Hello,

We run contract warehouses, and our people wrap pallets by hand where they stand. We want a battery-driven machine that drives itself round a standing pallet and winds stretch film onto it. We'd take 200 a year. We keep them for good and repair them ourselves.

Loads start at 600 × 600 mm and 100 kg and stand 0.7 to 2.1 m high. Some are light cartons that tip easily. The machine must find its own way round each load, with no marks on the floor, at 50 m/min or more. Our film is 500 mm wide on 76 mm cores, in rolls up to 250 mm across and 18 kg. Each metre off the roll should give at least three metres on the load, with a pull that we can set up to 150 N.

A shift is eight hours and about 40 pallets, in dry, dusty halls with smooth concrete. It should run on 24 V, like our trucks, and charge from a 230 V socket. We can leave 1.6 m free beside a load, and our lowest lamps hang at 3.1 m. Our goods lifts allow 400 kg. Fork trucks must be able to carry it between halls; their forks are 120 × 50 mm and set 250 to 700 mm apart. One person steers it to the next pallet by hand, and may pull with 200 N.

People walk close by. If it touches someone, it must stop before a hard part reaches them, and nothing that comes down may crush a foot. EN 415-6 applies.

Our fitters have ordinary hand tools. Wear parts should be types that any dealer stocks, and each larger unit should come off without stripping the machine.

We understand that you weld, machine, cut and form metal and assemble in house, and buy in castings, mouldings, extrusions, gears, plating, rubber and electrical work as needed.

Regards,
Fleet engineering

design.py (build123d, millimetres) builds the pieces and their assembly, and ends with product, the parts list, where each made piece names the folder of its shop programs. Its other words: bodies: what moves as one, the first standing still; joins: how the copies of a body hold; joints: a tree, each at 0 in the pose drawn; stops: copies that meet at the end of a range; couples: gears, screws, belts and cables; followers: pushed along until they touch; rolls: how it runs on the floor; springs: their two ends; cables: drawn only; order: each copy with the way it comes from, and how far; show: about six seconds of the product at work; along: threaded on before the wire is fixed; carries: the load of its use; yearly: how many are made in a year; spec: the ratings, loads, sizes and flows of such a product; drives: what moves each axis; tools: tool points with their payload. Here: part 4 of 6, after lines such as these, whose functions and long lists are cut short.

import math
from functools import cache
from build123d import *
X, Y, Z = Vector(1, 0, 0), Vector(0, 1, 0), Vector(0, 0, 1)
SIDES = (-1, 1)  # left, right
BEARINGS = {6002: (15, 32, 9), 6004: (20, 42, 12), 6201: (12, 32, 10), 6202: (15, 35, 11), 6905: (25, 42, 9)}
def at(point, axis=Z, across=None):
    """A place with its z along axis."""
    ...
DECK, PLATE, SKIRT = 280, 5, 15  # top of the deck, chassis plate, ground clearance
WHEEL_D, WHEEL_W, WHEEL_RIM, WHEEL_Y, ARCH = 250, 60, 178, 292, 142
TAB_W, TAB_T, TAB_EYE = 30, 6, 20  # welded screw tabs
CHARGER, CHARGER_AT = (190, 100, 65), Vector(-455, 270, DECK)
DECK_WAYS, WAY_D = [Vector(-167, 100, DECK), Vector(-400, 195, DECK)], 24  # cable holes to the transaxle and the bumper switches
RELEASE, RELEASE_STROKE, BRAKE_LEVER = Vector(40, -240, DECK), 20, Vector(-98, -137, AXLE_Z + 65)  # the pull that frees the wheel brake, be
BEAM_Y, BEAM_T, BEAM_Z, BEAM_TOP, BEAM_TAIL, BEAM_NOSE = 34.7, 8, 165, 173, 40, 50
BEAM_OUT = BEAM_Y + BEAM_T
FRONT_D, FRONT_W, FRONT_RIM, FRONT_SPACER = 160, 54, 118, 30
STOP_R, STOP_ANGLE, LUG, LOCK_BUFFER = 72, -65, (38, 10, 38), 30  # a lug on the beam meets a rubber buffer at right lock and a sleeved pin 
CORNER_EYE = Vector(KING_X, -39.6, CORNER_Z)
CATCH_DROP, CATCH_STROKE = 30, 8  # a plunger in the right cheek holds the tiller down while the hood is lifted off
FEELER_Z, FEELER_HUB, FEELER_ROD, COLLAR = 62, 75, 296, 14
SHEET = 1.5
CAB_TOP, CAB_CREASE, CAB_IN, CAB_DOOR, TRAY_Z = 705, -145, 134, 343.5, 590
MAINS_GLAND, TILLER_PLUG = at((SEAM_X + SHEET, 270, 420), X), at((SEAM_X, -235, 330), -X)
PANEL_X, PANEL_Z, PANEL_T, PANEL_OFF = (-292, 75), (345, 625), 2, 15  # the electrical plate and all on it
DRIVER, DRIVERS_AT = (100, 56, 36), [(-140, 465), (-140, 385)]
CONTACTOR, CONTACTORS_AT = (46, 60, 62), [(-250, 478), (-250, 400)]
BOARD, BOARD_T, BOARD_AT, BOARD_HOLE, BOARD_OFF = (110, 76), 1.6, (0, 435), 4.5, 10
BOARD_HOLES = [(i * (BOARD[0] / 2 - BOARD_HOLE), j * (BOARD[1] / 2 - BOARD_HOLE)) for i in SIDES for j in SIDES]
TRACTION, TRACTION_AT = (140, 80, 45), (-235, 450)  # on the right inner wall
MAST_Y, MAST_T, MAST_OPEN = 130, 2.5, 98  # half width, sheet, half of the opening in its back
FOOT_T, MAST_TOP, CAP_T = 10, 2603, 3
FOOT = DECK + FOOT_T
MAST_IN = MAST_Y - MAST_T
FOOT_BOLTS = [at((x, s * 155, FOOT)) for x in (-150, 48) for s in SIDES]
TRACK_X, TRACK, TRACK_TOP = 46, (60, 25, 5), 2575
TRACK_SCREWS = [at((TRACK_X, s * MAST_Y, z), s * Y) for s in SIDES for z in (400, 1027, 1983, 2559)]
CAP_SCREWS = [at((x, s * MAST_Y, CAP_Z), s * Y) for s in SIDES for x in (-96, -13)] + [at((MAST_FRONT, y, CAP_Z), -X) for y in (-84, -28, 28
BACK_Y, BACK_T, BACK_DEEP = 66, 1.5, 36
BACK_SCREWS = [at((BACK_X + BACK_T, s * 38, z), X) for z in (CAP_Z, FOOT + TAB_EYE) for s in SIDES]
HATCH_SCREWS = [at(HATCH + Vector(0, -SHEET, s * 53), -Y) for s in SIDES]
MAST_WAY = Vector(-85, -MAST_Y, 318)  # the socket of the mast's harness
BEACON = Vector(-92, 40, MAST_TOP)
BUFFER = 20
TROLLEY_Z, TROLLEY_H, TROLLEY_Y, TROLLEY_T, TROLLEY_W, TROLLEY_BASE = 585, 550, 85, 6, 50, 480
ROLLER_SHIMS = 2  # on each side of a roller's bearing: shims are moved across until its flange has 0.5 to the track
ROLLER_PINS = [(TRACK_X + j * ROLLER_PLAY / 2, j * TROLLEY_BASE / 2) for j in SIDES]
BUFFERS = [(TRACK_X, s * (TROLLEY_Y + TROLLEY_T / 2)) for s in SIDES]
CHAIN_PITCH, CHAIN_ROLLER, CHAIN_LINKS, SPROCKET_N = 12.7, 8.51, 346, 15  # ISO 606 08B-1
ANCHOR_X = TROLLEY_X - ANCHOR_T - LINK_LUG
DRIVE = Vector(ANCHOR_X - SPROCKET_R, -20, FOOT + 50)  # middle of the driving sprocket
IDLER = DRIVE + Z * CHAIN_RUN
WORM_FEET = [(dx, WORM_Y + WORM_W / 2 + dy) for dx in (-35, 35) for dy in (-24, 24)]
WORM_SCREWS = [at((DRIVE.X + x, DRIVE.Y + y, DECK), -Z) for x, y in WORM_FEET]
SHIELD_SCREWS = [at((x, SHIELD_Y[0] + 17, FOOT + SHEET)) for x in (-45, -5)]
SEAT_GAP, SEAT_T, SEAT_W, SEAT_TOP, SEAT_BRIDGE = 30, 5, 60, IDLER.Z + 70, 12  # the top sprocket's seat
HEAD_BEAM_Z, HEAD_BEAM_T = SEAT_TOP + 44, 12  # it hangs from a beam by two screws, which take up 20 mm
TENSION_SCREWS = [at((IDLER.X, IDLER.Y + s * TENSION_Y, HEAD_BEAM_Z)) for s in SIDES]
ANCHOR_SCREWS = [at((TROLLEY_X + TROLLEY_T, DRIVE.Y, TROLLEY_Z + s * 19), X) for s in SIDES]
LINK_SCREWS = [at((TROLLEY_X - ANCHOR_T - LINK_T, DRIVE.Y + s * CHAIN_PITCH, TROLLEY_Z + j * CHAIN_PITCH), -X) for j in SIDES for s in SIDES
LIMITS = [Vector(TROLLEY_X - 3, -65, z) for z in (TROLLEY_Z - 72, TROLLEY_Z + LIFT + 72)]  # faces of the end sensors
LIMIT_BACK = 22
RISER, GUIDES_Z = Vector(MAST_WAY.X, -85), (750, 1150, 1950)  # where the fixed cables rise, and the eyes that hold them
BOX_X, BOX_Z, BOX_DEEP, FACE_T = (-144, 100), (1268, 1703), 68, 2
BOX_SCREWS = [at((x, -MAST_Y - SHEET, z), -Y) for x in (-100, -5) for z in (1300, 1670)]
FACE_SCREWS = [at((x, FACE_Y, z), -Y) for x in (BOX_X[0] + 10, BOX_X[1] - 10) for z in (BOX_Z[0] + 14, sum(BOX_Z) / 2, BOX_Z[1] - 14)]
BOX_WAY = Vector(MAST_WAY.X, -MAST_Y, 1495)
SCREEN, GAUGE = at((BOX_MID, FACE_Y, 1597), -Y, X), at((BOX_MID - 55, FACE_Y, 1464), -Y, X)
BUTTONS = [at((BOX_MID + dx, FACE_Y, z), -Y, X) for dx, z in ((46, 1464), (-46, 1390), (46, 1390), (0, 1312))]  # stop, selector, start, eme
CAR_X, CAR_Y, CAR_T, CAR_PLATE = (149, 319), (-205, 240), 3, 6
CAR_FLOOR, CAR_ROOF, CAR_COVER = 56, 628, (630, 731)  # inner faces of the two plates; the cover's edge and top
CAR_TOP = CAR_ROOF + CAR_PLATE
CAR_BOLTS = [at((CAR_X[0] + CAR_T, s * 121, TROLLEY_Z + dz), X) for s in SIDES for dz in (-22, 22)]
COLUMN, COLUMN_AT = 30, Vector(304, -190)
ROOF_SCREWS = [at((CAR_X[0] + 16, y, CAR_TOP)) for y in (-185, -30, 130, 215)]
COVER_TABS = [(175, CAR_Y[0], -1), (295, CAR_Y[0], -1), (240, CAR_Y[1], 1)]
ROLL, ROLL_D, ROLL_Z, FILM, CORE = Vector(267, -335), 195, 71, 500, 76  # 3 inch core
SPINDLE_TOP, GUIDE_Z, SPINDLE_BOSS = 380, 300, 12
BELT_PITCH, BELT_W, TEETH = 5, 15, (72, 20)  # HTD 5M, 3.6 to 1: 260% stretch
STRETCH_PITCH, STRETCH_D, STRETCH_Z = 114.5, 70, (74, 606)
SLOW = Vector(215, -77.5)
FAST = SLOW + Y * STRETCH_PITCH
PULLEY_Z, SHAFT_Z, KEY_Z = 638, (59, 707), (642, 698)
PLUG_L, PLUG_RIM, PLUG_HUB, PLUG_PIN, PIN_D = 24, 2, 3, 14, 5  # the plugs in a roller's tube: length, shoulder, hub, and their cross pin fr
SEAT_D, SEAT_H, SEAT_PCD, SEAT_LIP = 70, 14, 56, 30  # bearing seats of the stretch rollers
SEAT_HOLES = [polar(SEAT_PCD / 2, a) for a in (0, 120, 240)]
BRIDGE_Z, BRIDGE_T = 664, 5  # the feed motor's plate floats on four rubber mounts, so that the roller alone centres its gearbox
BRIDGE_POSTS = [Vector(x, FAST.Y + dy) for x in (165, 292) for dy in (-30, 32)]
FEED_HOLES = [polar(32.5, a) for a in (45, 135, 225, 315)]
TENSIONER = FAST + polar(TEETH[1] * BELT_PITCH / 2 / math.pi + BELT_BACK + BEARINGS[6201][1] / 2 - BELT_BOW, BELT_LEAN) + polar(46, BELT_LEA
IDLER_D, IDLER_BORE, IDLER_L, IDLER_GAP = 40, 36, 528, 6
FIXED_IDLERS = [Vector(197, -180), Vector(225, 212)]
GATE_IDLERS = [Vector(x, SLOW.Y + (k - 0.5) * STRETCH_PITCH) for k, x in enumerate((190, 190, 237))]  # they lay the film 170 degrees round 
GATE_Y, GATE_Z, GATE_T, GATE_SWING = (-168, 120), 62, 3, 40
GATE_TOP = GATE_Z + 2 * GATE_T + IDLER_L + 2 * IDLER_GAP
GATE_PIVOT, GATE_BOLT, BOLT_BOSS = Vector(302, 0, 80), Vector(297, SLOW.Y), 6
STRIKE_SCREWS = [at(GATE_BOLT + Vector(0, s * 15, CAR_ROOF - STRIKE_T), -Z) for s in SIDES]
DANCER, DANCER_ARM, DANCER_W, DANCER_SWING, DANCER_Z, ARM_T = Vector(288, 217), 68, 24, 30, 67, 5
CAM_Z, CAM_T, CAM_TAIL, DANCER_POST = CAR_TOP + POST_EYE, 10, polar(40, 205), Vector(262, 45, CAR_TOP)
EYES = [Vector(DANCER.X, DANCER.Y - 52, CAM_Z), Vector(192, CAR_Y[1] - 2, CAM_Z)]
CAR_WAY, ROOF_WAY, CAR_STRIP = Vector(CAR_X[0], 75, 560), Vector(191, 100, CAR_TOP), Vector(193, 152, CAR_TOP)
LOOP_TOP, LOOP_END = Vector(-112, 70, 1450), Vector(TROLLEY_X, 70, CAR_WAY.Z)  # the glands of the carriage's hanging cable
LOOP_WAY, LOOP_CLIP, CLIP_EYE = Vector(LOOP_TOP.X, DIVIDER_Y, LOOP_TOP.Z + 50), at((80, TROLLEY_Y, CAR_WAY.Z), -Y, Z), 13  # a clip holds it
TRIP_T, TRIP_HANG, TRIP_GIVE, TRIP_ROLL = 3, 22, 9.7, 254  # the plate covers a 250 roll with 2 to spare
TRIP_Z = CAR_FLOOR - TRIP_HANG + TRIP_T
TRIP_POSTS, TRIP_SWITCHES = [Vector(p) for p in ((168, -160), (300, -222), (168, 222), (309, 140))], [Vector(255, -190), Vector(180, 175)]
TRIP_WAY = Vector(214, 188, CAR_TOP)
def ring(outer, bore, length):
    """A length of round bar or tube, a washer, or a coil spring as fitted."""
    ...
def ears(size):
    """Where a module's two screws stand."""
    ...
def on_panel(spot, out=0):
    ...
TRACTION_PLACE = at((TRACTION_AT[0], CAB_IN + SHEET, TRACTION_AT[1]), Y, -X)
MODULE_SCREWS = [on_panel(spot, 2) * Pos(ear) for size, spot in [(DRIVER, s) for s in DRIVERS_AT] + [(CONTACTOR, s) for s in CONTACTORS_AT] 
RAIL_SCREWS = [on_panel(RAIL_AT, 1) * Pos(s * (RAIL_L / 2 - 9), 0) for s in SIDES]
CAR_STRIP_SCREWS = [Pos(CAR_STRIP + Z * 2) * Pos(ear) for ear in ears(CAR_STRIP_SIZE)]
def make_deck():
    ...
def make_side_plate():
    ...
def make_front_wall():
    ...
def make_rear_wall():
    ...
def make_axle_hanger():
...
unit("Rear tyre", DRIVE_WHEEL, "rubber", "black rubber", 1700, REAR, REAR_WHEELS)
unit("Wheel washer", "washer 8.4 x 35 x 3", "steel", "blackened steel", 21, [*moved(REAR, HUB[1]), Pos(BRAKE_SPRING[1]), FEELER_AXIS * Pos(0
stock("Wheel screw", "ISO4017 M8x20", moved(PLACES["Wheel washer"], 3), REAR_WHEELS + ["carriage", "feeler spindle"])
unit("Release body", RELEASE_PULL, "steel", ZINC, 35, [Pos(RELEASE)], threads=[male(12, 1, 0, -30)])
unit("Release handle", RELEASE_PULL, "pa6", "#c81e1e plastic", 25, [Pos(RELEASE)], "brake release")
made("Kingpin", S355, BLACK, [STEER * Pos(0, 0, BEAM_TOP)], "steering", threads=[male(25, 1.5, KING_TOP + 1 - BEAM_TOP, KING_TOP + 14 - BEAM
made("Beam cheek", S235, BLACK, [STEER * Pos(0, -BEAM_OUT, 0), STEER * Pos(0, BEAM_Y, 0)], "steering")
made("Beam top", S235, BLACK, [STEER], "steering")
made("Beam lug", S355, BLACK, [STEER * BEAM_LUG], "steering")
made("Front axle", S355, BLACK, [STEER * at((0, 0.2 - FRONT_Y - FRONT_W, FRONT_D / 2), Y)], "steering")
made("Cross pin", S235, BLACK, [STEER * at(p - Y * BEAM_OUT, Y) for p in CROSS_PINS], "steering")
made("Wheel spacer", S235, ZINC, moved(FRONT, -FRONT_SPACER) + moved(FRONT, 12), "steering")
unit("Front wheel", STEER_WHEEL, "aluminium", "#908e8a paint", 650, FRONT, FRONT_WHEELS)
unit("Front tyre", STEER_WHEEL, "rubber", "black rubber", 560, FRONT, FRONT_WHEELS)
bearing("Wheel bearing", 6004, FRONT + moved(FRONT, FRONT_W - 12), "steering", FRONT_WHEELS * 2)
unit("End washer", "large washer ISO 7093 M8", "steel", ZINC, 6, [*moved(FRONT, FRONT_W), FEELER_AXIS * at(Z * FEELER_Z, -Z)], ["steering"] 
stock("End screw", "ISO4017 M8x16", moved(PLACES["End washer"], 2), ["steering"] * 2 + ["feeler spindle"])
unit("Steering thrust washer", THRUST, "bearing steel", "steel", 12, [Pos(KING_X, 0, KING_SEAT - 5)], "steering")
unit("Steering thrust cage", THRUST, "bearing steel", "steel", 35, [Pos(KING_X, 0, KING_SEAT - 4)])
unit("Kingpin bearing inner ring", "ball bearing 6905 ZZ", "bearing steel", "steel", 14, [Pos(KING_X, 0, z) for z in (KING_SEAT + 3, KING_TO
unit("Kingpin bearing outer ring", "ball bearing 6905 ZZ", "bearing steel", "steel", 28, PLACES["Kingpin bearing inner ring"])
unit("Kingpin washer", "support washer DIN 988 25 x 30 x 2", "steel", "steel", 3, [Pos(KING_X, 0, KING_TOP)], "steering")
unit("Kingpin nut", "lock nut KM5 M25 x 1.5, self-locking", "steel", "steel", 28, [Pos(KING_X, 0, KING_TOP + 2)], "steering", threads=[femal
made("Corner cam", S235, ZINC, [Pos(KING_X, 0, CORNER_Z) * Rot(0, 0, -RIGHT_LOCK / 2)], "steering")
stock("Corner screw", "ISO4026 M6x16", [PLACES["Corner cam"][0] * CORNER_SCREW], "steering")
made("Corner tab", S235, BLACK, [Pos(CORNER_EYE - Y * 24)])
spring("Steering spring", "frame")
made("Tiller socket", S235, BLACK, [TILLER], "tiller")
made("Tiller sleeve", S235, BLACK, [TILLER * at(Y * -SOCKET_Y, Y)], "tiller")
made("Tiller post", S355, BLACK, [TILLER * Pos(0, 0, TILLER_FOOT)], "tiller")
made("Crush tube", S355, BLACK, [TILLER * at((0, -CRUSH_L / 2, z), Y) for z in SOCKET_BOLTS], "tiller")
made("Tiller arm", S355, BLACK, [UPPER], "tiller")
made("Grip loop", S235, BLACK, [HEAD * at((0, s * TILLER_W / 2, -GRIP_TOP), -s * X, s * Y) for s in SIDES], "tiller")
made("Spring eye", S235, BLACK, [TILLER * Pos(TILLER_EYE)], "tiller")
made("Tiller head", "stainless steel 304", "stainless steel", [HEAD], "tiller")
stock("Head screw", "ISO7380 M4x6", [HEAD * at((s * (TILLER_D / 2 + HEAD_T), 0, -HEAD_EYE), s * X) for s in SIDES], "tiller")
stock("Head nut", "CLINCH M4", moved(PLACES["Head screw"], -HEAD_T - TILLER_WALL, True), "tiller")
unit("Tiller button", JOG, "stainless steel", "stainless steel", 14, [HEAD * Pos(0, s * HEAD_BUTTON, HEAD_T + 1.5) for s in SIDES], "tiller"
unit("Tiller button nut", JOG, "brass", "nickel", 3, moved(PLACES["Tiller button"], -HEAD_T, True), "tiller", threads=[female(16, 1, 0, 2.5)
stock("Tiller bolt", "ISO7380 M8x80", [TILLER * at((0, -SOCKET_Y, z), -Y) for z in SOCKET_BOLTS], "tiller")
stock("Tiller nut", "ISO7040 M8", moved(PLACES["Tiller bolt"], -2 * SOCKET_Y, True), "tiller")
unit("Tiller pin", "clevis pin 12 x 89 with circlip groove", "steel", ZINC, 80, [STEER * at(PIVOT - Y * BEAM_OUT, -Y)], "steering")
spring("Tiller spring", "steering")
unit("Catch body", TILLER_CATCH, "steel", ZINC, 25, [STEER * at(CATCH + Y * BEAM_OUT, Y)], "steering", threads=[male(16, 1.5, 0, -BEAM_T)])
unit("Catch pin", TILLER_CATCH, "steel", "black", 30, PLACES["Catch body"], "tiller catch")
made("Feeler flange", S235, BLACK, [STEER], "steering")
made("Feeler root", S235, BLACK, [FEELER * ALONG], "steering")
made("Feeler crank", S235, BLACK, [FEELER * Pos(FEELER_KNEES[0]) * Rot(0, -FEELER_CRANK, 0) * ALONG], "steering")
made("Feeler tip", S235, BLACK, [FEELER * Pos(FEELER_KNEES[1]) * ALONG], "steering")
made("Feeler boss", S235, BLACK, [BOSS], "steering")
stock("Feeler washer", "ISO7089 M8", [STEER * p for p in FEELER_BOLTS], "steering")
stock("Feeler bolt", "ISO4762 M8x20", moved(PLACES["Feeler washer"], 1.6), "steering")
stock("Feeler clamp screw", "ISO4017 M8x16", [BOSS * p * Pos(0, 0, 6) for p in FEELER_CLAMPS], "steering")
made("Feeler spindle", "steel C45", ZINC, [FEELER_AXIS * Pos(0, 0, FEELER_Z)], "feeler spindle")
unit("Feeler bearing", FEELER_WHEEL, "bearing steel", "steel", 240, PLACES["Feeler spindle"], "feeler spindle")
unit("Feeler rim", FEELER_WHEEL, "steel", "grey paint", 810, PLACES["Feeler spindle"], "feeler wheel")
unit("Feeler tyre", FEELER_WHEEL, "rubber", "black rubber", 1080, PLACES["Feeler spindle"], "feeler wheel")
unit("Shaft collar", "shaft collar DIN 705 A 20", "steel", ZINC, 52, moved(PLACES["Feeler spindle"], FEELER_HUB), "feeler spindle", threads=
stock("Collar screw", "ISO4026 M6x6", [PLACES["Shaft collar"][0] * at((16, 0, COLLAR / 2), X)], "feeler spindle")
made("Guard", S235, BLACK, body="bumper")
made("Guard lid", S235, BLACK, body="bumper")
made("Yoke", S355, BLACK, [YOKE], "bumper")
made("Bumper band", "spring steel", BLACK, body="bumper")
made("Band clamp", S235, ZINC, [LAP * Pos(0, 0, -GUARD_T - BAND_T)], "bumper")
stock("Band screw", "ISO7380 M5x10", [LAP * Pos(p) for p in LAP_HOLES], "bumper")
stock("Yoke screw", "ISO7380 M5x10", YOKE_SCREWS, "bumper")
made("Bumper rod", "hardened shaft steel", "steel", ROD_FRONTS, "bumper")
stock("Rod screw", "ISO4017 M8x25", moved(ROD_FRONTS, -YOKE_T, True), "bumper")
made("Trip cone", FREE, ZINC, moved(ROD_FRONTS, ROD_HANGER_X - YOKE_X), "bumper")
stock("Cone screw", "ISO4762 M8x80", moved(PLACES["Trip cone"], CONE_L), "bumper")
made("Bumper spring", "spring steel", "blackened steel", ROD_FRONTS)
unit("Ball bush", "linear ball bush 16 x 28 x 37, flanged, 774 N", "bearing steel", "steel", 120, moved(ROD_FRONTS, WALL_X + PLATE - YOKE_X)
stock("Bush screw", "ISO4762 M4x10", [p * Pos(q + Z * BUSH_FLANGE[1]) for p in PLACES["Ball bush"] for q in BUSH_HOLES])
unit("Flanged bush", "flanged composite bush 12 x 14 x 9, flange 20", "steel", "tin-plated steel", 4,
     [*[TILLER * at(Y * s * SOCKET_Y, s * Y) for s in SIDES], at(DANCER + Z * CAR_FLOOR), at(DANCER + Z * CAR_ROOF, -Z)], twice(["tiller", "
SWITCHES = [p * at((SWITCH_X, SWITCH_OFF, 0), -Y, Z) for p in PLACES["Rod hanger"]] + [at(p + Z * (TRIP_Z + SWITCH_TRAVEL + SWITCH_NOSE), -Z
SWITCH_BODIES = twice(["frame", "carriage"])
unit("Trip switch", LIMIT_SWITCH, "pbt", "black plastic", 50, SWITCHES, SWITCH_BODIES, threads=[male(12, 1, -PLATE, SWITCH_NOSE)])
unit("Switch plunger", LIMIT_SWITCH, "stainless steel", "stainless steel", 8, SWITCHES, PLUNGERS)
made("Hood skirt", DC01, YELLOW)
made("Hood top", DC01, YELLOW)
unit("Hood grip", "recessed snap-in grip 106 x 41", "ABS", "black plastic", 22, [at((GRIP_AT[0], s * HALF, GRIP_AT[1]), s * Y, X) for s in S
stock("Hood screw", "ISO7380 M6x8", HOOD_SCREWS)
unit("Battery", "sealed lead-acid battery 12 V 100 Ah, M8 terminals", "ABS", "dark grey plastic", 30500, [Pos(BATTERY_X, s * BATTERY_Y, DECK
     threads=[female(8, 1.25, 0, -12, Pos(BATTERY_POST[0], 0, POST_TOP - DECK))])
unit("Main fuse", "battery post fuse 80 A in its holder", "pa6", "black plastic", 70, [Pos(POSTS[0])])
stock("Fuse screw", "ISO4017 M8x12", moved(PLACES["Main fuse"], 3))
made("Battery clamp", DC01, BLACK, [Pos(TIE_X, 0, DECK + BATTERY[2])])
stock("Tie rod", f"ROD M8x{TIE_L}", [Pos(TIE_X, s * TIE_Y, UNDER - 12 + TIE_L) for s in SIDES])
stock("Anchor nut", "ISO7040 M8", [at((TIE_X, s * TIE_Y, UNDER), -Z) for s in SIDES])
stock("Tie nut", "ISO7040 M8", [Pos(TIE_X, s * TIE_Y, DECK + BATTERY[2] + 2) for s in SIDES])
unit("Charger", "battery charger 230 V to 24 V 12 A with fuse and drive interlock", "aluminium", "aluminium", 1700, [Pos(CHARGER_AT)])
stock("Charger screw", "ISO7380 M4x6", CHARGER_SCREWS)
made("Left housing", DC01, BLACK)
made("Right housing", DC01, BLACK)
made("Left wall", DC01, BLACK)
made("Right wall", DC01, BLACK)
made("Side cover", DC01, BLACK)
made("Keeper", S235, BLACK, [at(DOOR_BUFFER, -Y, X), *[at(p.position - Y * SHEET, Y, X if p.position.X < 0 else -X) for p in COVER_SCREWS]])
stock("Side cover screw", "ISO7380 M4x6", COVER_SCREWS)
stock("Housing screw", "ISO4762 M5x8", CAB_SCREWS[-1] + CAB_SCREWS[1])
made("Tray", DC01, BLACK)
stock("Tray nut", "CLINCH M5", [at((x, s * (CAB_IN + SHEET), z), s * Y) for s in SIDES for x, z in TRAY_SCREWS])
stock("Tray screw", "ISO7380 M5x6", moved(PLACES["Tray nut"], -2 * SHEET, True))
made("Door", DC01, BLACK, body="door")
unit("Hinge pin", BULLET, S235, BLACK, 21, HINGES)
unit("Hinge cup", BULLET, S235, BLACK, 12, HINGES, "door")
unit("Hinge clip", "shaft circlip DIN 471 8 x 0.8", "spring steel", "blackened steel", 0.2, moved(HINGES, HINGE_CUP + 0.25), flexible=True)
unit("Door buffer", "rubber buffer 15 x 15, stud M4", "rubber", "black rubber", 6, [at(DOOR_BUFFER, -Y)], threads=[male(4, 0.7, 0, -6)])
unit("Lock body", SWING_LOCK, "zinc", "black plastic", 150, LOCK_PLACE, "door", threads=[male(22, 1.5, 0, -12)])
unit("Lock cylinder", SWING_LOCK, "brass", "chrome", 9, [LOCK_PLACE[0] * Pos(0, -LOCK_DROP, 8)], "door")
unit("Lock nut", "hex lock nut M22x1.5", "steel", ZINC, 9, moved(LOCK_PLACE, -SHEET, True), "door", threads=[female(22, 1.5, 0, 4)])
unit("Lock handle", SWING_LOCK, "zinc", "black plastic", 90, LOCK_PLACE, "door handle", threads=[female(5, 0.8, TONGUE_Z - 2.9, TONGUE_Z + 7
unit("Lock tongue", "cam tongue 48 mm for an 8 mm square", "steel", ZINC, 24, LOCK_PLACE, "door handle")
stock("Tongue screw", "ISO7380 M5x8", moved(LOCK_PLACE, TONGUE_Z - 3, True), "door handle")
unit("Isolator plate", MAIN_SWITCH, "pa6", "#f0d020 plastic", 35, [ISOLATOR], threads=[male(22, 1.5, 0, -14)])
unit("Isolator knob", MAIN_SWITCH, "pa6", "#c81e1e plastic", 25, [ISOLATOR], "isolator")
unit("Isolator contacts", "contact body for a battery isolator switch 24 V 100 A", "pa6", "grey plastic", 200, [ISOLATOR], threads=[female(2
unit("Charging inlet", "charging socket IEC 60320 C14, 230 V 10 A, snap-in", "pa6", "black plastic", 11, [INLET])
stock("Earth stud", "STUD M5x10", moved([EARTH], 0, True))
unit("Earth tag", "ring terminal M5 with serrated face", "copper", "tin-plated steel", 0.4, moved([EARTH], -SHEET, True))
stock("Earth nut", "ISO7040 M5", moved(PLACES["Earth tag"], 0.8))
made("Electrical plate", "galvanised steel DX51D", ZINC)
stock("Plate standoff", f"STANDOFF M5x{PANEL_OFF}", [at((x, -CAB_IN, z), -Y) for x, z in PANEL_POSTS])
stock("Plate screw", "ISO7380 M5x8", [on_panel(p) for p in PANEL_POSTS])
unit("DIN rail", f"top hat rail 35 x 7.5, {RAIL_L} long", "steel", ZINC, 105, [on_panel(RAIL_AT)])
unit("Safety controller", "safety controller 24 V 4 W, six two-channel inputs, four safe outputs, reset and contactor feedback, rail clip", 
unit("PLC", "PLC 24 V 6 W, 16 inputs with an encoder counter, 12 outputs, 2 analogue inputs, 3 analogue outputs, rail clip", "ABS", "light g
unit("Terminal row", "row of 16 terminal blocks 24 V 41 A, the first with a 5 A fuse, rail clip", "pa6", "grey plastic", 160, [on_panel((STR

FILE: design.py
unit("Motor driver", "reversing DC motor driver 24 V 30 A with current limit and fuse, 0 to 10 V input", "aluminium", "black anodised aluminium", 220, [on_panel(p) for p in DRIVERS_AT])
unit("Contactor", "DC contactor 24 V coil, 100 A, with mirror and auxiliary contacts", "pa6", "black plastic", 350, [on_panel(p) for p in CONTACTORS_AT])
stock("Module screw", "ISO7380 M4x6", MODULE_SCREWS + RAIL_SCREWS)
stock("Module nut", "CLINCH M4", moved(MODULE_SCREWS, -2 - PANEL_T, True) + moved(RAIL_SCREWS, -1 - PANEL_T, True))
made("Relay board", "FR4", "green", [on_panel(BOARD_AT, BOARD_OFF - PANEL_T)])
stock("Board standoff", f"STANDOFF M3x{BOARD_OFF}", [on_panel(BOARD_AT, -PANEL_T) * Pos(p) for p in BOARD_HOLES])
stock("Board screw", "ISO7380 M3x6", moved(PLACES["Board standoff"], BOARD_OFF + BOARD_T))
unit("Traction controller", "traction controller for a DC motor 24 V 70 A, with ramps and brake output", "aluminium", "aluminium", 600, [TRACTION_PLACE])
stock("Controller nut", "CLINCH M4", [TRACTION_PLACE * at((*ear, -SHEET), -Z) for ear in ears(TRACTION)])
stock("Controller screw", "ISO7380 M4x6", [TRACTION_PLACE * Pos(*ear, 2) for ear in ears(TRACTION)])

# mast
LAMP = "warning beacon 24 V 3 W, red LED with buzzer, M12 stem"
made("Mast", S235, BLACK)
made("Mast foot", S235, BLACK)
stock("Foot bolt", "ISO4017 M10x25", FOOT_BOLTS)
unit("Foot nut", "hexagon weld nut DIN 929 M10", S235, BLACK, 11, moved(FOOT_BOLTS, -FOOT_T - PLATE, True), threads=[female(10, 1.5, 0, 8)])
made("Track", S235, BLACK, [Pos(TRACK_X, s * MAST_IN, FOOT) * Rot(0, 0, 90 + 90 * s) for s in SIDES])
stock("Track screw", "ISO7380 M5x8", TRACK_SCREWS)
made("Mast cap", S235, BLACK)
stock("Cap screw", "ISO7380 M6x10", CAP_SCREWS)
stock("Cap nut", "CLINCH M6", moved(CAP_SCREWS, -MAST_T - CAP_T, True) + moved(BACK_SCREWS[:2], -BACK_T - CAP_T, True))
made("Mast cover", DC01, BLACK)
stock("Mast cover screw", "ISO7380 M6x10", BACK_SCREWS)
made("Access plate", DC01, BLACK)
stock("Access screw", "ISO7380 M5x6", HATCH_SCREWS)
stock("Mast nut", "CLINCH M5", moved(HATCH_SCREWS + BOX_SCREWS, -SHEET - MAST_T, True))
made("Sensor tab", S235, BLACK, [Pos(p - X * (LIMIT_BACK + PLATE)) for p in LIMITS])
unit("Buffer", "rubber buffer 20 x 20, stud M6", "rubber", "black rubber", 14, [Pos(x, y, FOOT) for x, y in BUFFERS], threads=[male(6, 1, 0, -8)])
unit("Top buffer", "rubber buffer 20 x 20, tapped M6", "rubber", "black rubber", 14, [Pos(x, y, MAST_TOP - CAP_T) for x, y in BUFFERS], threads=[female(6, 1, 0, -9)])
stock("Buffer screw", "ISO7380 M6x10", moved(PLACES["Top buffer"], CAP_T))
unit("Beacon base", LAMP, "ABS", "#8b8f96 plastic", 90, [Pos(BEACON)], threads=[male(12, 1, 0, -12)])
unit("Beacon lens", LAMP, "PC", "#c0141e plastic", 50, [Pos(BEACON + Z * 90)])
unit("Beacon cap", LAMP, "ABS", "#8b8f96 plastic", 20, [Pos(BEACON)])

# lift: 250 W at 1,500 rpm through 60 to 1, 4.8 m/min; the film's upper edge rises to 2.29 m
LIFT_MOTOR, CHAIN, SHAFT = "worm gear motor 24 V 250 W, size 40 gearbox 60:1, 25 rpm, 36 N m, with spring brake 2 N m and encoder", f"roller chain 08B-1, {CHAIN_LINKS} pitches", at(DRIVE, Y, X)
unit("Lift motor", LIFT_MOTOR, "aluminium", "grey paint", 6400, [Pos(DRIVE)], threads=[female(8, 1.25, 0, -14, at((*p, -50), -Z)) for p in WORM_FEET])
unit("Lift shaft", LIFT_MOTOR, "steel", "steel", 320, [SHAFT], "lift sprocket")
stock("Lift motor screw", "ISO10642 M8x20", moved(WORM_SCREWS, -0.14))
unit("Sprocket key", "parallel key DIN 6885 A 6 x 6 x 22", "steel C45", "steel", 6, [SHAFT * Pos(6.5, 0, 0)], "lift sprocket")
unit("Drive sprocket", "sprocket 08B-1, 15 teeth, bore 20, keyway 6", "steel C45", "steel", 341, [SHAFT], "lift sprocket", threads=[female(6, 1, 0, -10, at((22.5, 0, 14), X))])
stock("Sprocket screw", "ISO4026 M6x10", [SHAFT * at((22.5, 0, 14), X)], "lift sprocket")
unit("Idler sprocket", "idler sprocket 08B-1, 15 teeth, for a 6002 bearing", "steel C45", "steel", 120, [at(IDLER, Y, -X)], "top sprocket")
bearing("Sprocket bearing", 6002, [at(IDLER - Y * 4.5, Y)], "frame", "top sprocket")
made("Sprocket spacer", S235, ZINC, [at(IDLER + Y * s * 4.5, s * Y) for s in SIDES])
made("Idler shaft", "steel C45", ZINC, [at(IDLER - Y * (SEAT_GAP / 2 + SEAT_T), Y)])
unit("Idler clip", "shaft circlip DIN 471 15 x 1", "spring steel", "blackened steel", 0.7, moved(PLACES["Idler shaft"], SEAT_GAP + 2 * SEAT_T + 0.25), flexible=True)
made("Seat cheek", S235, ZINC, [Pos(0, DRIVE.Y + y, 0) for y in (-SEAT_GAP / 2 - SEAT_T, SEAT_GAP / 2)])
made("Seat bridge", S235, ZINC)
made("Head beam", S355, BLACK)
stock("Tension washer", "ISO7089 M10", TENSION_SCREWS)
stock("Tension screw", "ISO4017 M10x60", moved(TENSION_SCREWS, 2))
stock("Tension nut", "ISO4032 M10", moved(TENSION_SCREWS, -HEAD_BEAM_T, True))
made("Sprocket shield", "galvanised steel DX51D", ZINC)
stock("Shield screw", "ISO7380 M6x10", SHIELD_SCREWS)
unit("Lift chain", CHAIN, "steel", "steel", 3150, [at(DRIVE, Y, Z)])
unit("Chain attachment", "K1 attachment plate of an outer link, for roller chain 08B-1", "steel", "steel", 7,
     [Pos(ANCHOR_X, DRIVE.Y, TROLLEY_Z + j * CHAIN_PITCH) * Rot(90 - 90 * s, 0, 0) for j in SIDES for s in SIDES], "carriage")
made("Anchor block", S235, ZINC, body="carriage")
stock("Link screw", "ISO4762 M4x12", LINK_SCREWS, "carriage")
stock("Anchor screw", "ISO4762 M6x16", ANCHOR_SCREWS, "carriage")

# trolley
PINS = [at((x, s * (TROLLEY_Y + TROLLEY_T), TROLLEY_Z + z), s * Y) for s in SIDES for x, z in ROLLER_PINS]
ROLLERS = [f"trolley roller {k}" for k in (1, 2, 3, 4)]
made("Left cheek", S235, BLACK, [Pos(0, 0, TROLLEY_Z)], "carriage")
made("Right cheek", S235, BLACK, [Pos(0, 0, TROLLEY_Z)], "carriage")
made("Trolley web", S235, BLACK, body="carriage")
made("Roller pin", S355, BLACK, PINS, "carriage")
made("Trolley roller", POM, "white plastic", moved(PINS, ROLLER_OUT), ROLLERS)
bearing("Roller bearing", 6201, moved(PINS, ROLLER_OUT), "carriage", ROLLERS)
unit("Roller shims", "pack of four shim rings DIN 988 12 x 18 x 0.5", "steel", "steel", 2.2, moved(PINS, ROLLER_OUT - ROLLER_SHIMS) + moved(PINS, ROLLER_OUT + 10), "carriage")

# control box
SCREEN_UNIT, GAUGE_UNIT = "touchscreen 7 inch 24 V 5 W", "battery gauge 24 V, snap-in"
DEVICES = [("Stop", "stop button, flush head for a 22 mm hole"), ("Selector", "mode selector, two detents, head for a 22 mm hole"),
           ("Start", "start button, flush head for a 22 mm hole"), ("Emergency", "emergency stop, latching mushroom head 40 for a 22 mm hole, two break contacts 24 V 10 A")]
made("Control box", DC01, BLACK)
stock("Box screw", "ISO7380 M5x6", BOX_SCREWS)
made("Face plate", DC01, BLACK)
stock("Face screw", "ISO7380 M3x6", FACE_SCREWS)
stock("Face nut", "CLINCH M3", moved(FACE_SCREWS, -FACE_T - SHEET, True))
unit("Touchscreen", SCREEN_UNIT, "ABS", "#b4b4b0 plastic", 520, [SCREEN])
unit("Screen glass", SCREEN_UNIT, "glass", "#2c2c32 plastic", 40, [SCREEN])
unit("Screen clamp", "panel clip for a touchscreen", "pa6", "black plastic", 4, [SCREEN * p for p in SCREEN_CLAMPS])
unit("Battery gauge", GAUGE_UNIT, "ABS", "#2a3350 plastic", 22, [GAUGE])
unit("Gauge glass", GAUGE_UNIT, "glass", "#c8dcf0 plastic", 2, [GAUGE])
for (device, sold_as), place, colour in zip(DEVICES, BUTTONS, ("#c81e1e", "black", "#12905a", "#d21919")):
    unit(f"{device} bezel", sold_as, "pa6", "black plastic", 12, [place], threads=[male(22, 1.5, 0, -14)])
    unit(f"{device} button", sold_as, "pa6", f"{colour} plastic", 8, [place], "selector" if device == "Selector" else "frame")
unit("Contact block", "contact block 24 V 10 A with fixing nut, for 22 mm devices", "pa6", "grey plastic", 28, BUTTONS[:3], threads=[female(22, 1.5, -FACE_T, -15)])
unit("Emergency contacts", DEVICES[3][1], "pa6", "grey plastic", 32, BUTTONS[3:], threads=[female(22, 1.5, -FACE_T, -15)])
unit("Legend plate", "blank legend plate for 22 mm devices", "ABS", "white plastic", 1, BUTTONS)

# carriage: 300 rpm at the fast roller feeds 66 m of stretched film a minute. Stretching it with 250 N takes 5.6 N m at the lightest wrap
STRETCH = [Pos(p) * Rot(0, 0, turn) for p, turn in zip((SLOW, FAST), PULLEY_TURNS)]
STRETCHERS, FEED_MOTOR = ["slow roller", "fast roller"], "worm gear motor 24 V 250 W, gearbox 10:1, 300 rpm, 6.5 N m, hollow shaft 15"
made("Carriage back", S235, YELLOW, body="carriage")
made("Carriage floor", S355, YELLOW, body="carriage")
made("Carriage roof", S235, YELLOW, body="carriage")
made("Carriage column", S235, YELLOW, [Pos(COLUMN_AT + Z * CAR_FLOOR)], "carriage")
made("Column cap", S235, YELLOW, [Pos(COLUMN_AT + Z * CAR_ROOF)], "carriage")
made("Carriage cover", DC01, YELLOW, body="carriage")
made("Eye tab", S235, YELLOW, [Pos(p - Y * 24) for p in EYES], "carriage")
stock("Carriage bolt", "ISO4017 M8x20", CAR_BOLTS, "carriage")
stock("Carriage nut", "ISO7040 M8", moved(CAR_BOLTS, -CAR_T - TROLLEY_T, True), "carriage")
stock("Roof nut", "CLINCH M6", moved(ROOF_SCREWS, -CAR_PLATE - CAR_T, True), "carriage")
stock("Roof screw", "ISO7380 M6x16", ROOF_SCREWS + [Pos(COLUMN_AT + Z * CAR_TOP)], "carriage")
stock("Carriage cover screw", "ISO7380 M6x8", [at((x, y + s * SHEET, CAR_TOP + TAB_EYE), s * Y) for x, y, s in COVER_TABS], "carriage")
made("Bearing seat", "aluminium 6061-T6", "aluminium", [Pos(p + Z * z) for z in (CAR_FLOOR + SEAT_H, CAR_ROOF) for p in (SLOW, FAST)], "carriage")
stock("Seat screw", "ISO7380 M6x20", [at(p + q + Z * z, s * Z) for z, s in ((CAR_FLOOR - CAR_PLATE, -1), (CAR_TOP, 1)) for p in (SLOW, FAST) for q in SEAT_HOLES], "carriage")
bearing("Stretch bearing", 6202, moved(PLACES["Bearing seat"][:2], -10) + moved(PLACES["Bearing seat"][2:], -11), STRETCHERS * 2, "carriage")

made("Stretch shaft", "steel C45", "steel", STRETCH, STRETCHERS)
made("Roller plug", "aluminium 6061-T6", "aluminium", moved(STRETCH, STRETCH_Z[0], True) + moved(STRETCH, STRETCH_Z[1]), STRETCHERS * 2)
made("Stretch tube", S235, "steel", moved(STRETCH, STRETCH_Z[0]), STRETCHERS)
unit("Plug pin", "spring pin ISO 8752 5 x 55", "spring steel", "blackened steel", 5.4, [p * at((-27.5, 0, z), X) for z in PLUG_PINS for p in STRETCH], STRETCHERS * 2)
made("Stretch sleeve", "rubber NBR", "black rubber", moved(STRETCH, STRETCH_Z[0]), STRETCHERS)
made("Roller spacer", S235, ZINC, moved(STRETCH, STRETCH_Z[1] + PLUG_HUB), STRETCHERS)
unit("Roller key", "parallel key DIN 6885 A 5 x 5 x 56", "steel C45", "steel", 12, [p * Pos(KEYWAY[3], 0, KEY_Z[0]) for p in STRETCH], STRETCHERS)
for k, size in enumerate(("Slow", "Fast")):
    unit(f"{size} pulley", f"timing pulley HTD 5M, {TEETH[k]} teeth, 15 mm belt, {('no', 'two')[k]} flanges, bore 15, keyway", "aluminium 6061", "aluminium", (520, 45)[k], moved(STRETCH[k:k + 1], PULLEY_Z), STRETCHERS[k],
         threads=[female(5, 0.8, 0, -5.2, at((15, 0, 24), X))])
stock("Pulley screw", "ISO4026 M5x6", [p * at((15.5, 0, PULLEY_Z + 24), X) for p in STRETCH], STRETCHERS)
unit("Belt", f"timing belt round-tooth 5 mm, 15 wide, endless, {BELT_TEETH * BELT_PITCH} long", "rubber", "black rubber", 28, [Pos(SLOW + Z * (PULLEY_Z + 10))], "carriage", flexible=True)
made("Tensioner pin", FREE, ZINC, [Pos(TENSIONER + Z * CAR_TOP)], "carriage")
bearing("Tensioner", 6201, moved(PLACES["Tensioner pin"], TENSIONER_H), "carriage", "tensioner")
stock("Tensioner screw", "ISO7380 M6x12", [at(TENSIONER + Z * CAR_ROOF, -Z)], "carriage")
made("Motor plate", S235, ZINC, body="carriage")
unit("Motor mount", "rubber mount 20 x 30, stud M6 and tapped hole", "rubber", "black rubber", 20, [Pos(p + Z * CAR_TOP) for p in BRIDGE_POSTS], "carriage",
     threads=[male(6, 1, 0, -CAR_PLATE), female(6, 1, BRIDGE_Z - CAR_TOP, BRIDGE_Z - CAR_TOP - 7)])
stock("Motor plate screw", "ISO7380 M6x10", [Pos(p + Z * (BRIDGE_Z + BRIDGE_T)) for p in BRIDGE_POSTS], "carriage")
unit("Feed motor", FEED_MOTOR, "aluminium", "grey paint", 3400, [Pos(FAST + Z * (BRIDGE_Z + BRIDGE_T))], "carriage", threads=[female(6, 1, 0, -11, at(p, -Z)) for p in FEED_HOLES])
unit("Feed shaft", FEED_MOTOR, "steel", "steel", 130, moved(STRETCH[1:], BRIDGE_Z + BRIDGE_T), "fast roller")
unit("Journal washer", "washer 5.3 x 20 x 1.5", "steel", ZINC, 3.4, moved(STRETCH[1:], SHAFT_Z[1] + 0.5), "fast roller")
stock("Journal screw", "ISO7380 M5x12", moved(PLACES["Journal washer"], 1.5), "fast roller")
stock("Feed motor screw", "ISO7380 M6x12", [at(FAST + p + Z * BRIDGE_Z, -Z) for p in FEED_HOLES], "carriage")
unit("Carriage terminals", "plug-in terminal block, 14 ways, 24 V 16 A", "pa6", "grey plastic", 40, [Pos(CAR_STRIP) * Rot(0, 0, 180)], "carriage")
stock("Terminal screw", "ISO7380 M4x6", CAR_STRIP_SCREWS, "carriage")
unit("Circlip", "shaft circlip DIN 471 12 x 1", "spring steel", "blackened steel", 0.5,
     moved(PLACES["Tiller pin"], -2 * BEAM_OUT - 0.25, True) + moved(PINS, ROLLER_OUT + ROLLER_SHIMS + 10.05) + moved(PLACES["Tensioner pin"], TENSIONER_H + 10.05),
     ["steering"] + ["carriage"] * 5, flexible=True)

# idlers: two on the carriage, three on the gate, one on the dancer
RODS = [Pos(p + Z * CAR_FLOOR) for p in FIXED_IDLERS] + [Pos(p + Z * (GATE_Z + GATE_T)) for p in GATE_IDLERS] + [Pos(DANCER + Vector(0, -DANCER_ARM, DANCER_Z + ARM_T))]
IDLERS, CARRIERS = [f"idler {k + 1}" for k in range(6)], ["carriage"] * 2 + ["gate"] * 3 + ["dancer"]
IDLER_ENDS = moved(RODS, IDLER_GAP, True) + moved(RODS, IDLER_GAP + IDLER_L)
SHORT_ROD = IDLER_L + 2 * IDLER_GAP
made("Long idler rod", FREE, ZINC, RODS[:2], "carriage")
made("Short idler rod", FREE, ZINC, RODS[2:], CARRIERS[2:])
made("Idler tube", ALU, "aluminium", moved(RODS, IDLER_GAP + 2), IDLERS)
made("Idler cap", POM, "grey plastic", IDLER_ENDS, IDLERS * 2)
bearing("Idler bearing", 6201, moved(IDLER_ENDS, -10), CARRIERS * 2, IDLERS * 2)
made("Idler sleeve", ALU, "aluminium", moved(RODS, IDLER_GAP + BEARINGS[6201][2]), CARRIERS)
made("Short spacer", S235, ZINC, RODS + IDLER_ENDS[8:], CARRIERS + CARRIERS[2:])
made("Long spacer", S235, ZINC, IDLER_ENDS[6:8], "carriage")
HOLDERS = [CAR_PLATE] * 2 + [GATE_T] * 3 + [ARM_T]
stock("Idler screw", "ISO7380 M6x16", [moved([p], -t, True)[0] for p, t in zip(RODS, HOLDERS)] + [p * Pos(0, 0, length + t) for p, t, length in zip(RODS, HOLDERS, [CAR_ROOF - CAR_FLOOR] * 2 + [SHORT_ROD] * 4)], CARRIERS * 2)

# gate and dancer
PLUNGER = "sprung gate bolt M16 x 1.5 with pull knob, pin 8, stroke 8"
made("Gate", S235, YELLOW, body="gate")
made("Gate lug", S235, YELLOW, [Pos(GATE_PIVOT + Y * y) for y in (GATE_Y[0] - 0.5 - CAR_PLATE, GATE_Y[1] + 0.5)], "carriage")
unit("Gate pivot", "shoulder screw 8 x 4, thread M6 x 6", "steel", "blackened steel", 8, [at(GATE_PIVOT + Y * (y - s * 3.5), -s * Y) for y, s in zip(GATE_Y, SIDES)], "carriage", threads=[male(6, 1, -4, -10)])
made("Knob pocket", DC01, YELLOW, body="gate")
made("Gate strike", POM, "black plastic", [Pos(0, GATE_BOLT.Y, CAR_ROOF) * Rot(90, 0, 0)], "carriage")
stock("Strike screw", "ISO7380 M5x12", STRIKE_SCREWS, "carriage")
made("Bolt boss", S235, YELLOW, [at(GATE_BOLT + Z * (GATE_TOP - GATE_T - BOLT_BOSS), -Z)], "gate")
unit("Gate bolt body", PLUNGER, "steel", ZINC, 35, PLACES["Bolt boss"], "gate", threads=[male(16, 1.5, 0, -20)])
unit("Gate bolt", PLUNGER, "steel", "black", 35, PLACES["Gate bolt body"], "gate bolt")
made("Dancer shaft", S355, ZINC, [Pos(DANCER + Z * DANCER_FOOT)], "dancer")
made("Dancer arm", S235, ZINC, [Pos(DANCER + Z * z) for z in (DANCER_Z, DANCER_Z + ARM_T + SHORT_ROD)], "dancer")
made("Dancer spacer", S235, ZINC, [Pos(DANCER + Z * z) for z in (CAR_FLOOR + 1.05, DANCER_Z + 2 * ARM_T + SHORT_ROD)], "dancer")
made("Dancer cam", S235, ZINC, [Pos(DANCER + Z * CAM_Z)], "dancer")
stock("Cam screw", "ISO4026 M5x25", [at(DANCER + Vector(0, 14, CAM_Z), Y)], "dancer")
spring("Dancer spring", "carriage")

# film spindle
DRAG = "needle thrust bearing AXK2035 with two AS washers"
made("Spindle post", S355, YELLOW, [Pos(ROLL + Z * (CAR_FLOOR - CAR_PLATE))], "carriage")
made("Spindle boss", S235, YELLOW, [Pos(ROLL + Z * CAR_FLOOR)], "carriage")
made("Friction disc", "cork", "cork", [Pos(ROLL + Z * CAR_FLOOR)], "carriage")
made("Core hub", POM, "#5a3418 plastic", [Pos(ROLL + Z * (CAR_FLOOR + 2))], "spindle")
unit("Core detent", "press-in ball plunger 10 x 13, 10 to 20 N", "stainless steel", "stainless steel", 5, [PLACES["Core hub"][0] * p for p in DETENTS], "spindle")
made("Core tube", ALU, "aluminium", [Pos(ROLL + Z * (ROLL_Z + 30))], "spindle")
made("Core guide", POM, "black plastic", [Pos(ROLL + Z * GUIDE_Z)], "spindle")
unit("Spindle thrust washer", DRAG, "bearing steel", "steel", 5, [Pos(ROLL + Z * (GUIDE_Z + 40))], "spindle")
unit("Spindle thrust cage", DRAG, "bearing steel", "steel", 11, [Pos(ROLL + Z * (GUIDE_Z + 41))], "carriage")
spring("Brake spring", "carriage")
FILM_ROLL = "stretch film roll, LLDPE 500 mm x 20 um, on a 76 mm core"
unit("Film core", FILM_ROLL, "card", "#9a6a3c paint", 900, [Pos(ROLL + Z * ROLL_Z)], "spindle", prop=True)
unit("Film", FILM_ROLL, "LDPE", "#e4e4e2 plastic", 10800, [Pos(ROLL + Z * (ROLL_Z + 5))], "spindle", prop=True)

# trip plate
made("Trip plate", "aluminium 5052-H32", YELLOW, body="trip plate")
stock("Trip post", f"STANDOFF M5x{TRIP_HANG}", [Pos(p + Z * (TRIP_Z - TRIP_T)) for p in TRIP_POSTS], "trip plate")
unit("Trip washer", "large washer ISO 7093 M5", "steel", ZINC, 1.5, moved(PLACES["Trip post"], TRIP_HANG), "trip plate")
stock("Trip screw", "ISO7380 M5x10", moved(PLACES["Trip washer"], 1.2), "trip plate")

# sensors: carriage down, carriage up; gate bolt home; dancer cam, steering angle; load height
ANALOGUE = "analogue inductive sensor M18 x 1, 24 V, 0 to 10 V over 1 to 8 mm"
unit("Proximity sensor", "inductive proximity sensor M12 x 1, 24 V, 8 mm range", "brass", "nickel", 30, [at(p, -X) for p in LIMITS], threads=[male(12, 1, 1, 50)])
unit("Gate sensor", "inductive safety sensor M12 x 1, 24 V, 2 mm range, two monitored outputs", "brass", "nickel", 30, [Pos(GATE_BOLT + Z * CAR_ROOF)], "carriage", threads=[male(12, 1, 1, 50)])
unit("Thin nut", "hex lock nut M12x1, 15 across flats, 2.5 high", "brass", "nickel", 2,
     [at(RELEASE - Z * PLATE, -Z), *[at(p - X * LIMIT_BACK, X) for p in LIMITS], Pos(GATE_BOLT + Z * CAR_TOP), at(BEACON - Z * CAP_T, -Z), *SWITCHES[:2], *[Pos(p + Z * CAR_FLOOR) for p in TRIP_SWITCHES],
      *moved([TILLER_PLUG], -SHEET, True)], ["frame"] * 3 + ["carriage", "frame"] + SWITCH_BODIES + ["frame"], threads=[female(12, 1, 0, 2.5)])
unit("Dancer sensor", ANALOGUE, "brass", "nickel", 55, [at(EYES[0], -Y)], "carriage", threads=[male(18, 1, 1, 50)])
unit("Corner sensor", ANALOGUE, "brass", "nickel", 55, [at(CORNER_EYE, -Y)], threads=[male(18, 1, 1, 50)])
unit("Photocell", "diffuse photoelectric sensor M18 x 1, 24 V, 1 m range", "brass", "nickel", 55, [at(EYES[1], -Y)], "carriage", threads=[male(18, 1, 1, 50)])
unit("Sensor nut", "hex lock nut M18x1, 24 across flats, 4 high", "brass", "nickel", 6, [at(p - Y * 24, Y) for p in (*EYES, CORNER_EYE)], ["carriage"] * 2 + ["frame"], threads=[female(18, 1, 0, 4)])

# cable ways
unit("Deck grommet", "edge grommet, hole 24, bore 18, for 5 mm plate", "rubber", "black rubber", 3, [Pos(p) for p in DECK_WAYS])
unit("Mast grommet", "edge grommet, hole 40, bore 33, for 2.5 mm sheet", "rubber", "black rubber", 4, [at(BOX_WAY, -Y), *[Pos(RISER + Z * z) for z in GUIDES_Z]])
made("Cable guide", S235, BLACK, PLACES["Mast grommet"][1:])
unit("Back grommet", "edge grommet, hole 24, bore 18, for 3 mm sheet", "rubber", "black rubber", 2, [at(CAR_WAY, -X)], "carriage")
made("Gland tab", S235, BLACK, [Pos(LOOP_TOP)], threads=[female(20, 1.5, 0, PLATE)])
unit("Loop gland", "strain relief gland M20 x 1.5 for a 10 mm cable", "pa6", "black plastic", 10, [at(LOOP_TOP, -Z), at(LOOP_END, -X), at(ROOF_WAY - Z * CAR_PLATE, -Z)], ["frame", "carriage", "carriage"], threads=[male(20, 1.5, 0, -8)])
made("Divider", DC01, BLACK)
unit("Divider grommet", "edge grommet, hole 24, bore 18, for 1 mm sheet", "rubber", "black rubber", 2, [at(LOOP_WAY, Y)])
unit("Loop clip", "nylon P-clip 10 mm, 10 wide, M4, black", "pa6", "black plastic", 0.85, [LOOP_CLIP], "carriage", flexible=True)
stock("Clip screw", "ISO7380 M4x8", [LOOP_CLIP * Pos(CLIP_EYE, 0, 2.4)], "carriage")
unit("Roof grommet", "edge grommet, hole 24, bore 18, for 6 mm plate", "rubber", "black rubber", 3, [Pos(TRIP_WAY)], "carriage")
unit("Edge trim", "clip-on edge protection profile for 1.5 mm sheet, 330 long", "PVC", "black rubber", 14, [Pos(0, s * (CAB_IN + SHEET / 2), 0) for s in SIDES], flexible=True)
unit("Mains gland", "strain relief gland M16 x 1.5 for a 7 mm cable", "pa6", "black plastic", 6, [MAINS_GLAND], threads=[male(16, 1.5, 0, -8)])
unit("Gland nut", "hex lock nut M16x1.5, 22 across flats, 5 high", "pa6", "black plastic", 2, moved([MAINS_GLAND], -SHEET, True), threads=[female(16, 1.5, 0, 5)])
MAST_LINK, TILLER_LINK = "circular connector M36, keyed, 2 poles 25 A and 35 poles 5 A, panel socket and cable plug", "circular connector M8 A, 4 pins, 3 A, panel socket and moulded plug"
unit("Mast socket", MAST_LINK, "aluminium", "nickel", 60, [at(MAST_WAY, -Y)], threads=[male(36, 1.5, 0, -12), female(24, 1.5, 4, -4)])
unit("Mast plug", MAST_LINK, "aluminium", "nickel", 110, PLACES["Mast socket"], threads=[male(24, 1.5, 4, -4)])
unit("Socket nut", "hex lock nut M36x1.5, 41 across flats, 5 high", "brass", "nickel", 18, [at(MAST_WAY + Y * MAST_T, Y, X)], threads=[female(36, 1.5, 0, 5)])
unit("Lead socket", TILLER_LINK, "brass", "nickel", 8, [TILLER_PLUG], threads=[male(12, 1, 0, -12), female(8, 1, 4, -4)])
unit("Lead plug", TILLER_LINK, "pa6", "black plastic", 6, [TILLER_PLUG], threads=[male(8, 1, 4, -4)])


def copies(name, shape=None):
    """A piece at each of its places; a standard part needs no shape."""
    shape = shape or standard(PIECES[name]["bought"])
    return [place * shape for place in PLACES[name]]


if __name__ == "__main__":
    assembly = Compound(children=[
        *copies("Deck", make_deck()),  # Deck
        *copies("Side plate", make_side_plate()),  # Side plate
        *copies("Front wall", make_front_wall()),  # Front wall
        *copies("Rear wall", make_rear_wall()),  # Rear wall
        *copies("Axle hanger", make_axle_hanger()),  # Axle hanger
        *copies("Front pocket", make_front_pocket()),  # Front pocket
        *copies("Rear pocket", make_rear_pocket()),  # Rear pocket

        *copies("Nose band", make_nose_band()),  # Nose band
        *copies("Nose floor", make_nose_floor()),  # Nose floor
        *copies("Kingpin housing", make_kingpin_housing()),  # Kingpin housing
        *copies("Stop pin", make_stop_pin()),  # Stop pin
        *copies("Stop sleeve", make_stop_sleeve()),  # Stop sleeve
        *copies("Buffer lug", make_buffer_lug()),  # Buffer lug
        *copies("Lock buffer", rubber_buffer(LOCK_BUFFER, 8, LUG[1])),  # Lock buffer
        *copies("Spring post", make_spring_post()),  # Spring post
        *copies("Screw tab", make_screw_tab()),  # Screw tab
        *copies("Battery stop", make_battery_stop()),  # Battery stop
        *copies("Battery pad", make_battery_pad()),  # Battery pad
        *copies("Rod hanger", make_rod_hanger()),  # Rod hanger
        *copies("Transaxle", make_transaxle()),  # Transaxle
        *copies("Half shaft", make_half_shaft()),  # Half shaft
        *copies("Axle bolt"),  # Axle bolt
        *copies("Wheel key", parallel_key(8, 7, 36)),  # Wheel key
        *copies("Rear wheel", make_rear_wheel()),  # Rear wheel
        *copies("Rear tyre", tyre(WHEEL_D, WHEEL_RIM, WHEEL_W)),  # Rear tyre
        *copies("Wheel washer", ring(35, 8.4, 3)),  # Wheel washer
        *copies("Wheel screw"),  # Wheel screw
        *copies("Release body", make_release_body()),  # Release body
        *copies("Release handle", make_release_handle()),  # Release handle
        *copies("Kingpin", make_kingpin()),  # Kingpin
        *copies("Beam cheek", make_beam_cheek()),  # Beam cheek
        *copies("Beam top", make_beam_top()),  # Beam top
        *copies("Beam lug", make_beam_lug()),  # Beam lug
        *copies("Front axle", make_front_axle()),  # Front axle
        *copies("Cross pin", make_cross_pin()),  # Cross pin
        *copies("Wheel spacer", make_wheel_spacer()),  # Wheel spacer
        *copies("Front wheel", make_front_wheel()),  # Front wheel
        *copies("Front tyre", tyre(FRONT_D, FRONT_RIM, FRONT_W)),  # Front tyre
        *copies("Wheel bearing inner ring", race(6004, False)),  # Wheel bearing inner ring
        *copies("Wheel bearing outer ring", race(6004, True)),  # Wheel bearing outer ring
        *copies("End washer", ring(24, 8.4, 2)),  # End washer
        *copies("End screw"),  # End screw
        *copies("Steering thrust washer", ring(60, 40, 1)),  # Steering thrust washer
        *copies("Steering thrust cage", ring(60, 40.2, 4)),  # Steering thrust cage
        *copies("Kingpin bearing inner ring", race(6905, False)),  # Kingpin bearing inner ring
        *copies("Kingpin bearing outer ring", race(6905, True)),  # Kingpin bearing outer ring
        *copies("Kingpin washer", ring(30, 25.1, 2)),  # Kingpin washer
        *copies("Kingpin nut", make_kingpin_nut()),  # Kingpin nut
        *copies("Corner cam", make_corner_cam()),  # Corner cam
        *copies("Corner screw"),  # Corner screw
        *copies("Corner tab", make_corner_tab()),  # Corner tab
        *copies("Steering spring", make_steering_spring()),  # Steering spring
        *copies("Tiller socket", make_tiller_socket()),  # Tiller socket
        *copies("Tiller sleeve", make_tiller_sleeve()),  # Tiller sleeve
        *copies("Tiller post", make_tiller_post()),  # Tiller post
        *copies("Crush tube", make_crush_tube()),  # Crush tube
        *copies("Tiller arm", make_tiller_arm()),  # Tiller arm
        *copies("Grip loop", make_grip_loop()),  # Grip loop
        *copies("Spring eye", make_spring_eye()),  # Spring eye
        *copies("Tiller head", make_tiller_head()),  # Tiller head
        *copies("Head screw"),  # Head screw
        *copies("Head nut"),  # Head nut
        *copies("Tiller button", make_tiller_button()),  # Tiller button
        *copies("Tiller button nut", lock_nut(16, 19, 2.5)),  # Tiller button nut
        *copies("Tiller bolt"),  # Tiller bolt
        *copies("Tiller nut"),  # Tiller nut
        *copies("Tiller pin", clevis_pin(2 * BEAM_OUT + 0.2)),  # Tiller pin
        *copies("Tiller spring", make_tiller_spring()),  # Tiller spring
        *copies("Catch body", plunger_body(BEAM_T)),  # Catch body
        *copies("Catch pin", plunger_pin(BEAM_T + CATCH_STROKE, CATCH_STROKE)),  # Catch pin
        *copies("Feeler flange", make_feeler_flange()),  # Feeler flange
        *copies("Feeler root", make_feeler_root()),  # Feeler root
        *copies("Feeler crank", make_feeler_crank()),  # Feeler crank
        *copies("Feeler tip", make_feeler_tip()),  # Feeler tip
        *copies("Feeler boss", make_feeler_boss()),  # Feeler boss
        *copies("Feeler washer"),  # Feeler washer
        *copies("Feeler bolt"),  # Feeler bolt
        *copies("Feeler clamp screw"),  # Feeler clamp screw
        *copies("Feeler spindle", make_feeler_spindle()),  # Feeler spindle
        *copies("Feeler bearing", ring(29, 20.02, FEELER_HUB)),  # Feeler bearing
        *copies("Feeler rim", make_feeler_rim()),  # Feeler rim
        *copies("Feeler tyre", make_feeler_tyre()),  # Feeler tyre
        *copies("Shaft collar", make_shaft_collar()),  # Shaft collar
        *copies("Collar screw"),  # Collar screw
        *copies("Guard", make_guard()),  # Guard
        *copies("Guard lid", make_guard_lid()),  # Guard lid
        *copies("Yoke", make_yoke()),  # Yoke
        *copies("Bumper band", make_bumper_band()),  # Bumper band
        *copies("Band clamp", make_band_clamp()),  # Band clamp
        *copies("Band screw"),  # Band screw
        *copies("Yoke screw"),  # Yoke screw
        *copies("Bumper rod", make_bumper_rod()),  # Bumper rod
        *copies("Rod screw"),  # Rod screw
        *copies("Trip cone", make_trip_cone()),  # Trip cone
        *copies("Cone screw"),  # Cone screw
        *copies("Bumper spring", make_bumper_spring()),  # Bumper spring
        *copies("Ball bush", make_ball_bush()),  # Ball bush
        *copies("Bush screw"),  # Bush screw
        *copies("Flanged bush", make_flanged_bush()),  # Flanged bush
        *copies("Trip switch", make_trip_switch()),  # Trip switch
        *copies("Switch plunger", make_switch_plunger()),  # Switch plunger
        *copies("Hood skirt", make_hood_skirt()),  # Hood skirt
        *copies("Hood top", make_hood_top()),  # Hood top
        *copies("Hood grip", make_hood_grip()),  # Hood grip
        *copies("Hood screw"),  # Hood screw
        *copies("Battery", make_battery()),  # Battery
        *copies("Main fuse", make_main_fuse()),  # Main fuse
        *copies("Fuse screw"),  # Fuse screw
        *copies("Battery clamp", make_battery_clamp()),  # Battery clamp
        *copies("Tie rod"),  # Tie rod
        *copies("Anchor nut"),  # Anchor nut
        *copies("Tie nut"),  # Tie nut
        *copies("Charger", module(*CHARGER, 10)),  # Charger
        *copies("Charger screw"),  # Charger screw
        *copies("Left housing", make_left_housing()),  # Left housing
        *copies("Right housing", make_right_housing()),  # Right housing
        *copies("Left wall", make_left_wall()),  # Left wall
        *copies("Right wall", make_right_wall()),  # Right wall
        *copies("Side cover", make_side_cover()),  # Side cover
        *copies("Keeper", make_keeper()),  # Keeper
        *copies("Side cover screw"),  # Side cover screw
        *copies("Housing screw"),  # Housing screw
        *copies("Tray", make_tray()),  # Tray
        *copies("Tray nut"),  # Tray nut
        *copies("Tray screw"),  # Tray screw
        *copies("Door", make_door()),  # Door
        *copies("Hinge pin", make_hinge_pin()),  # Hinge pin
        *copies("Hinge cup", ring(12, 8.1, HINGE_CUP)),  # Hinge cup
        *copies("Hinge clip", circlip(7.6, 11.6, 0.8)),  # Hinge clip
        *copies("Door buffer", rubber_buffer(15, 4, 6)),  # Door buffer
        *copies("Lock body", make_lock_body()),  # Lock body
        *copies("Lock cylinder", ring(22, 0, 3)),  # Lock cylinder
        *copies("Lock nut", lock_nut(22, 27, 4)),  # Lock nut
        *copies("Lock handle", make_lock_handle()),  # Lock handle
        *copies("Lock tongue", make_lock_tongue()),  # Lock tongue
        *copies("Tongue screw"),  # Tongue screw
        *copies("Isolator plate", make_isolator_plate()),  # Isolator plate
        *copies("Isolator knob", make_isolator_knob()),  # Isolator knob
        *copies("Isolator contacts", contact_block(SHEET, 50, 56, 62)),  # Isolator contacts
        *copies("Charging inlet", make_charging_inlet()),  # Charging inlet
        *copies("Earth stud"),  # Earth stud
        *copies("Earth tag", ring(10, 5.3, 0.8)),  # Earth tag
        *copies("Earth nut"),  # Earth nut
        *copies("Electrical plate", make_electrical_plate()),  # Electrical plate
        *copies("Plate standoff"),  # Plate standoff
        *copies("Plate screw"),  # Plate screw
        *copies("DIN rail", make_din_rail()),  # DIN rail
        *copies("Safety controller", rail_unit(54, 90, 70)),  # Safety controller
        *copies("PLC", rail_unit(130, 90, 70)),  # PLC
        *copies("Terminal row", rail_unit(80, 50, 45)),  # Terminal row
        *copies("Motor driver", module(*DRIVER, 10)),  # Motor driver
        *copies("Contactor", module(*CONTACTOR)),  # Contactor
        *copies("Module screw"),  # Module screw
        *copies("Module nut"),  # Module nut
        *copies("Relay board", make_relay_board()),  # Relay board
        *copies("Board standoff"),  # Board standoff
        *copies("Board screw"),  # Board screw
        *copies("Traction controller", module(*TRACTION, 12)),  # Traction controller
        *copies("Controller nut"),  # Controller nut
        *copies("Controller screw"),  # Controller screw
        *copies("Mast", make_mast()),  # Mast
        *copies("Mast foot", make_mast_foot()),  # Mast foot
        *copies("Foot bolt"),  # Foot bolt
        *copies("Foot nut", lock_nut(10, 17, 8)),  # Foot nut
        *copies("Track", make_track()),  # Track
        *copies("Track screw"),  # Track screw
        *copies("Mast cap", make_mast_cap()),  # Mast cap
        *copies("Cap screw"),  # Cap screw
        *copies("Cap nut"),  # Cap nut
        *copies("Mast cover", make_mast_cover()),  # Mast cover
        *copies("Mast cover screw"),  # Mast cover screw
        *copies("Access plate", make_access_plate()),  # Access plate
        *copies("Access screw"),  # Access screw
        *copies("Mast nut"),  # Mast nut
        *copies("Sensor tab", make_sensor_tab()),  # Sensor tab
        *copies("Buffer", rubber_buffer(BUFFER, 6, 8)),  # Buffer
        *copies("Top buffer", make_top_buffer()),  # Top buffer
        *copies("Buffer screw"),  # Buffer screw
        *copies("Beacon base", make_beacon_base()),  # Beacon base
        *copies("Beacon lens", ring(56, 48, 48)),  # Beacon lens
        *copies("Beacon cap", make_beacon_cap()),  # Beacon cap
        *copies("Lift motor", make_lift_motor()),  # Lift motor
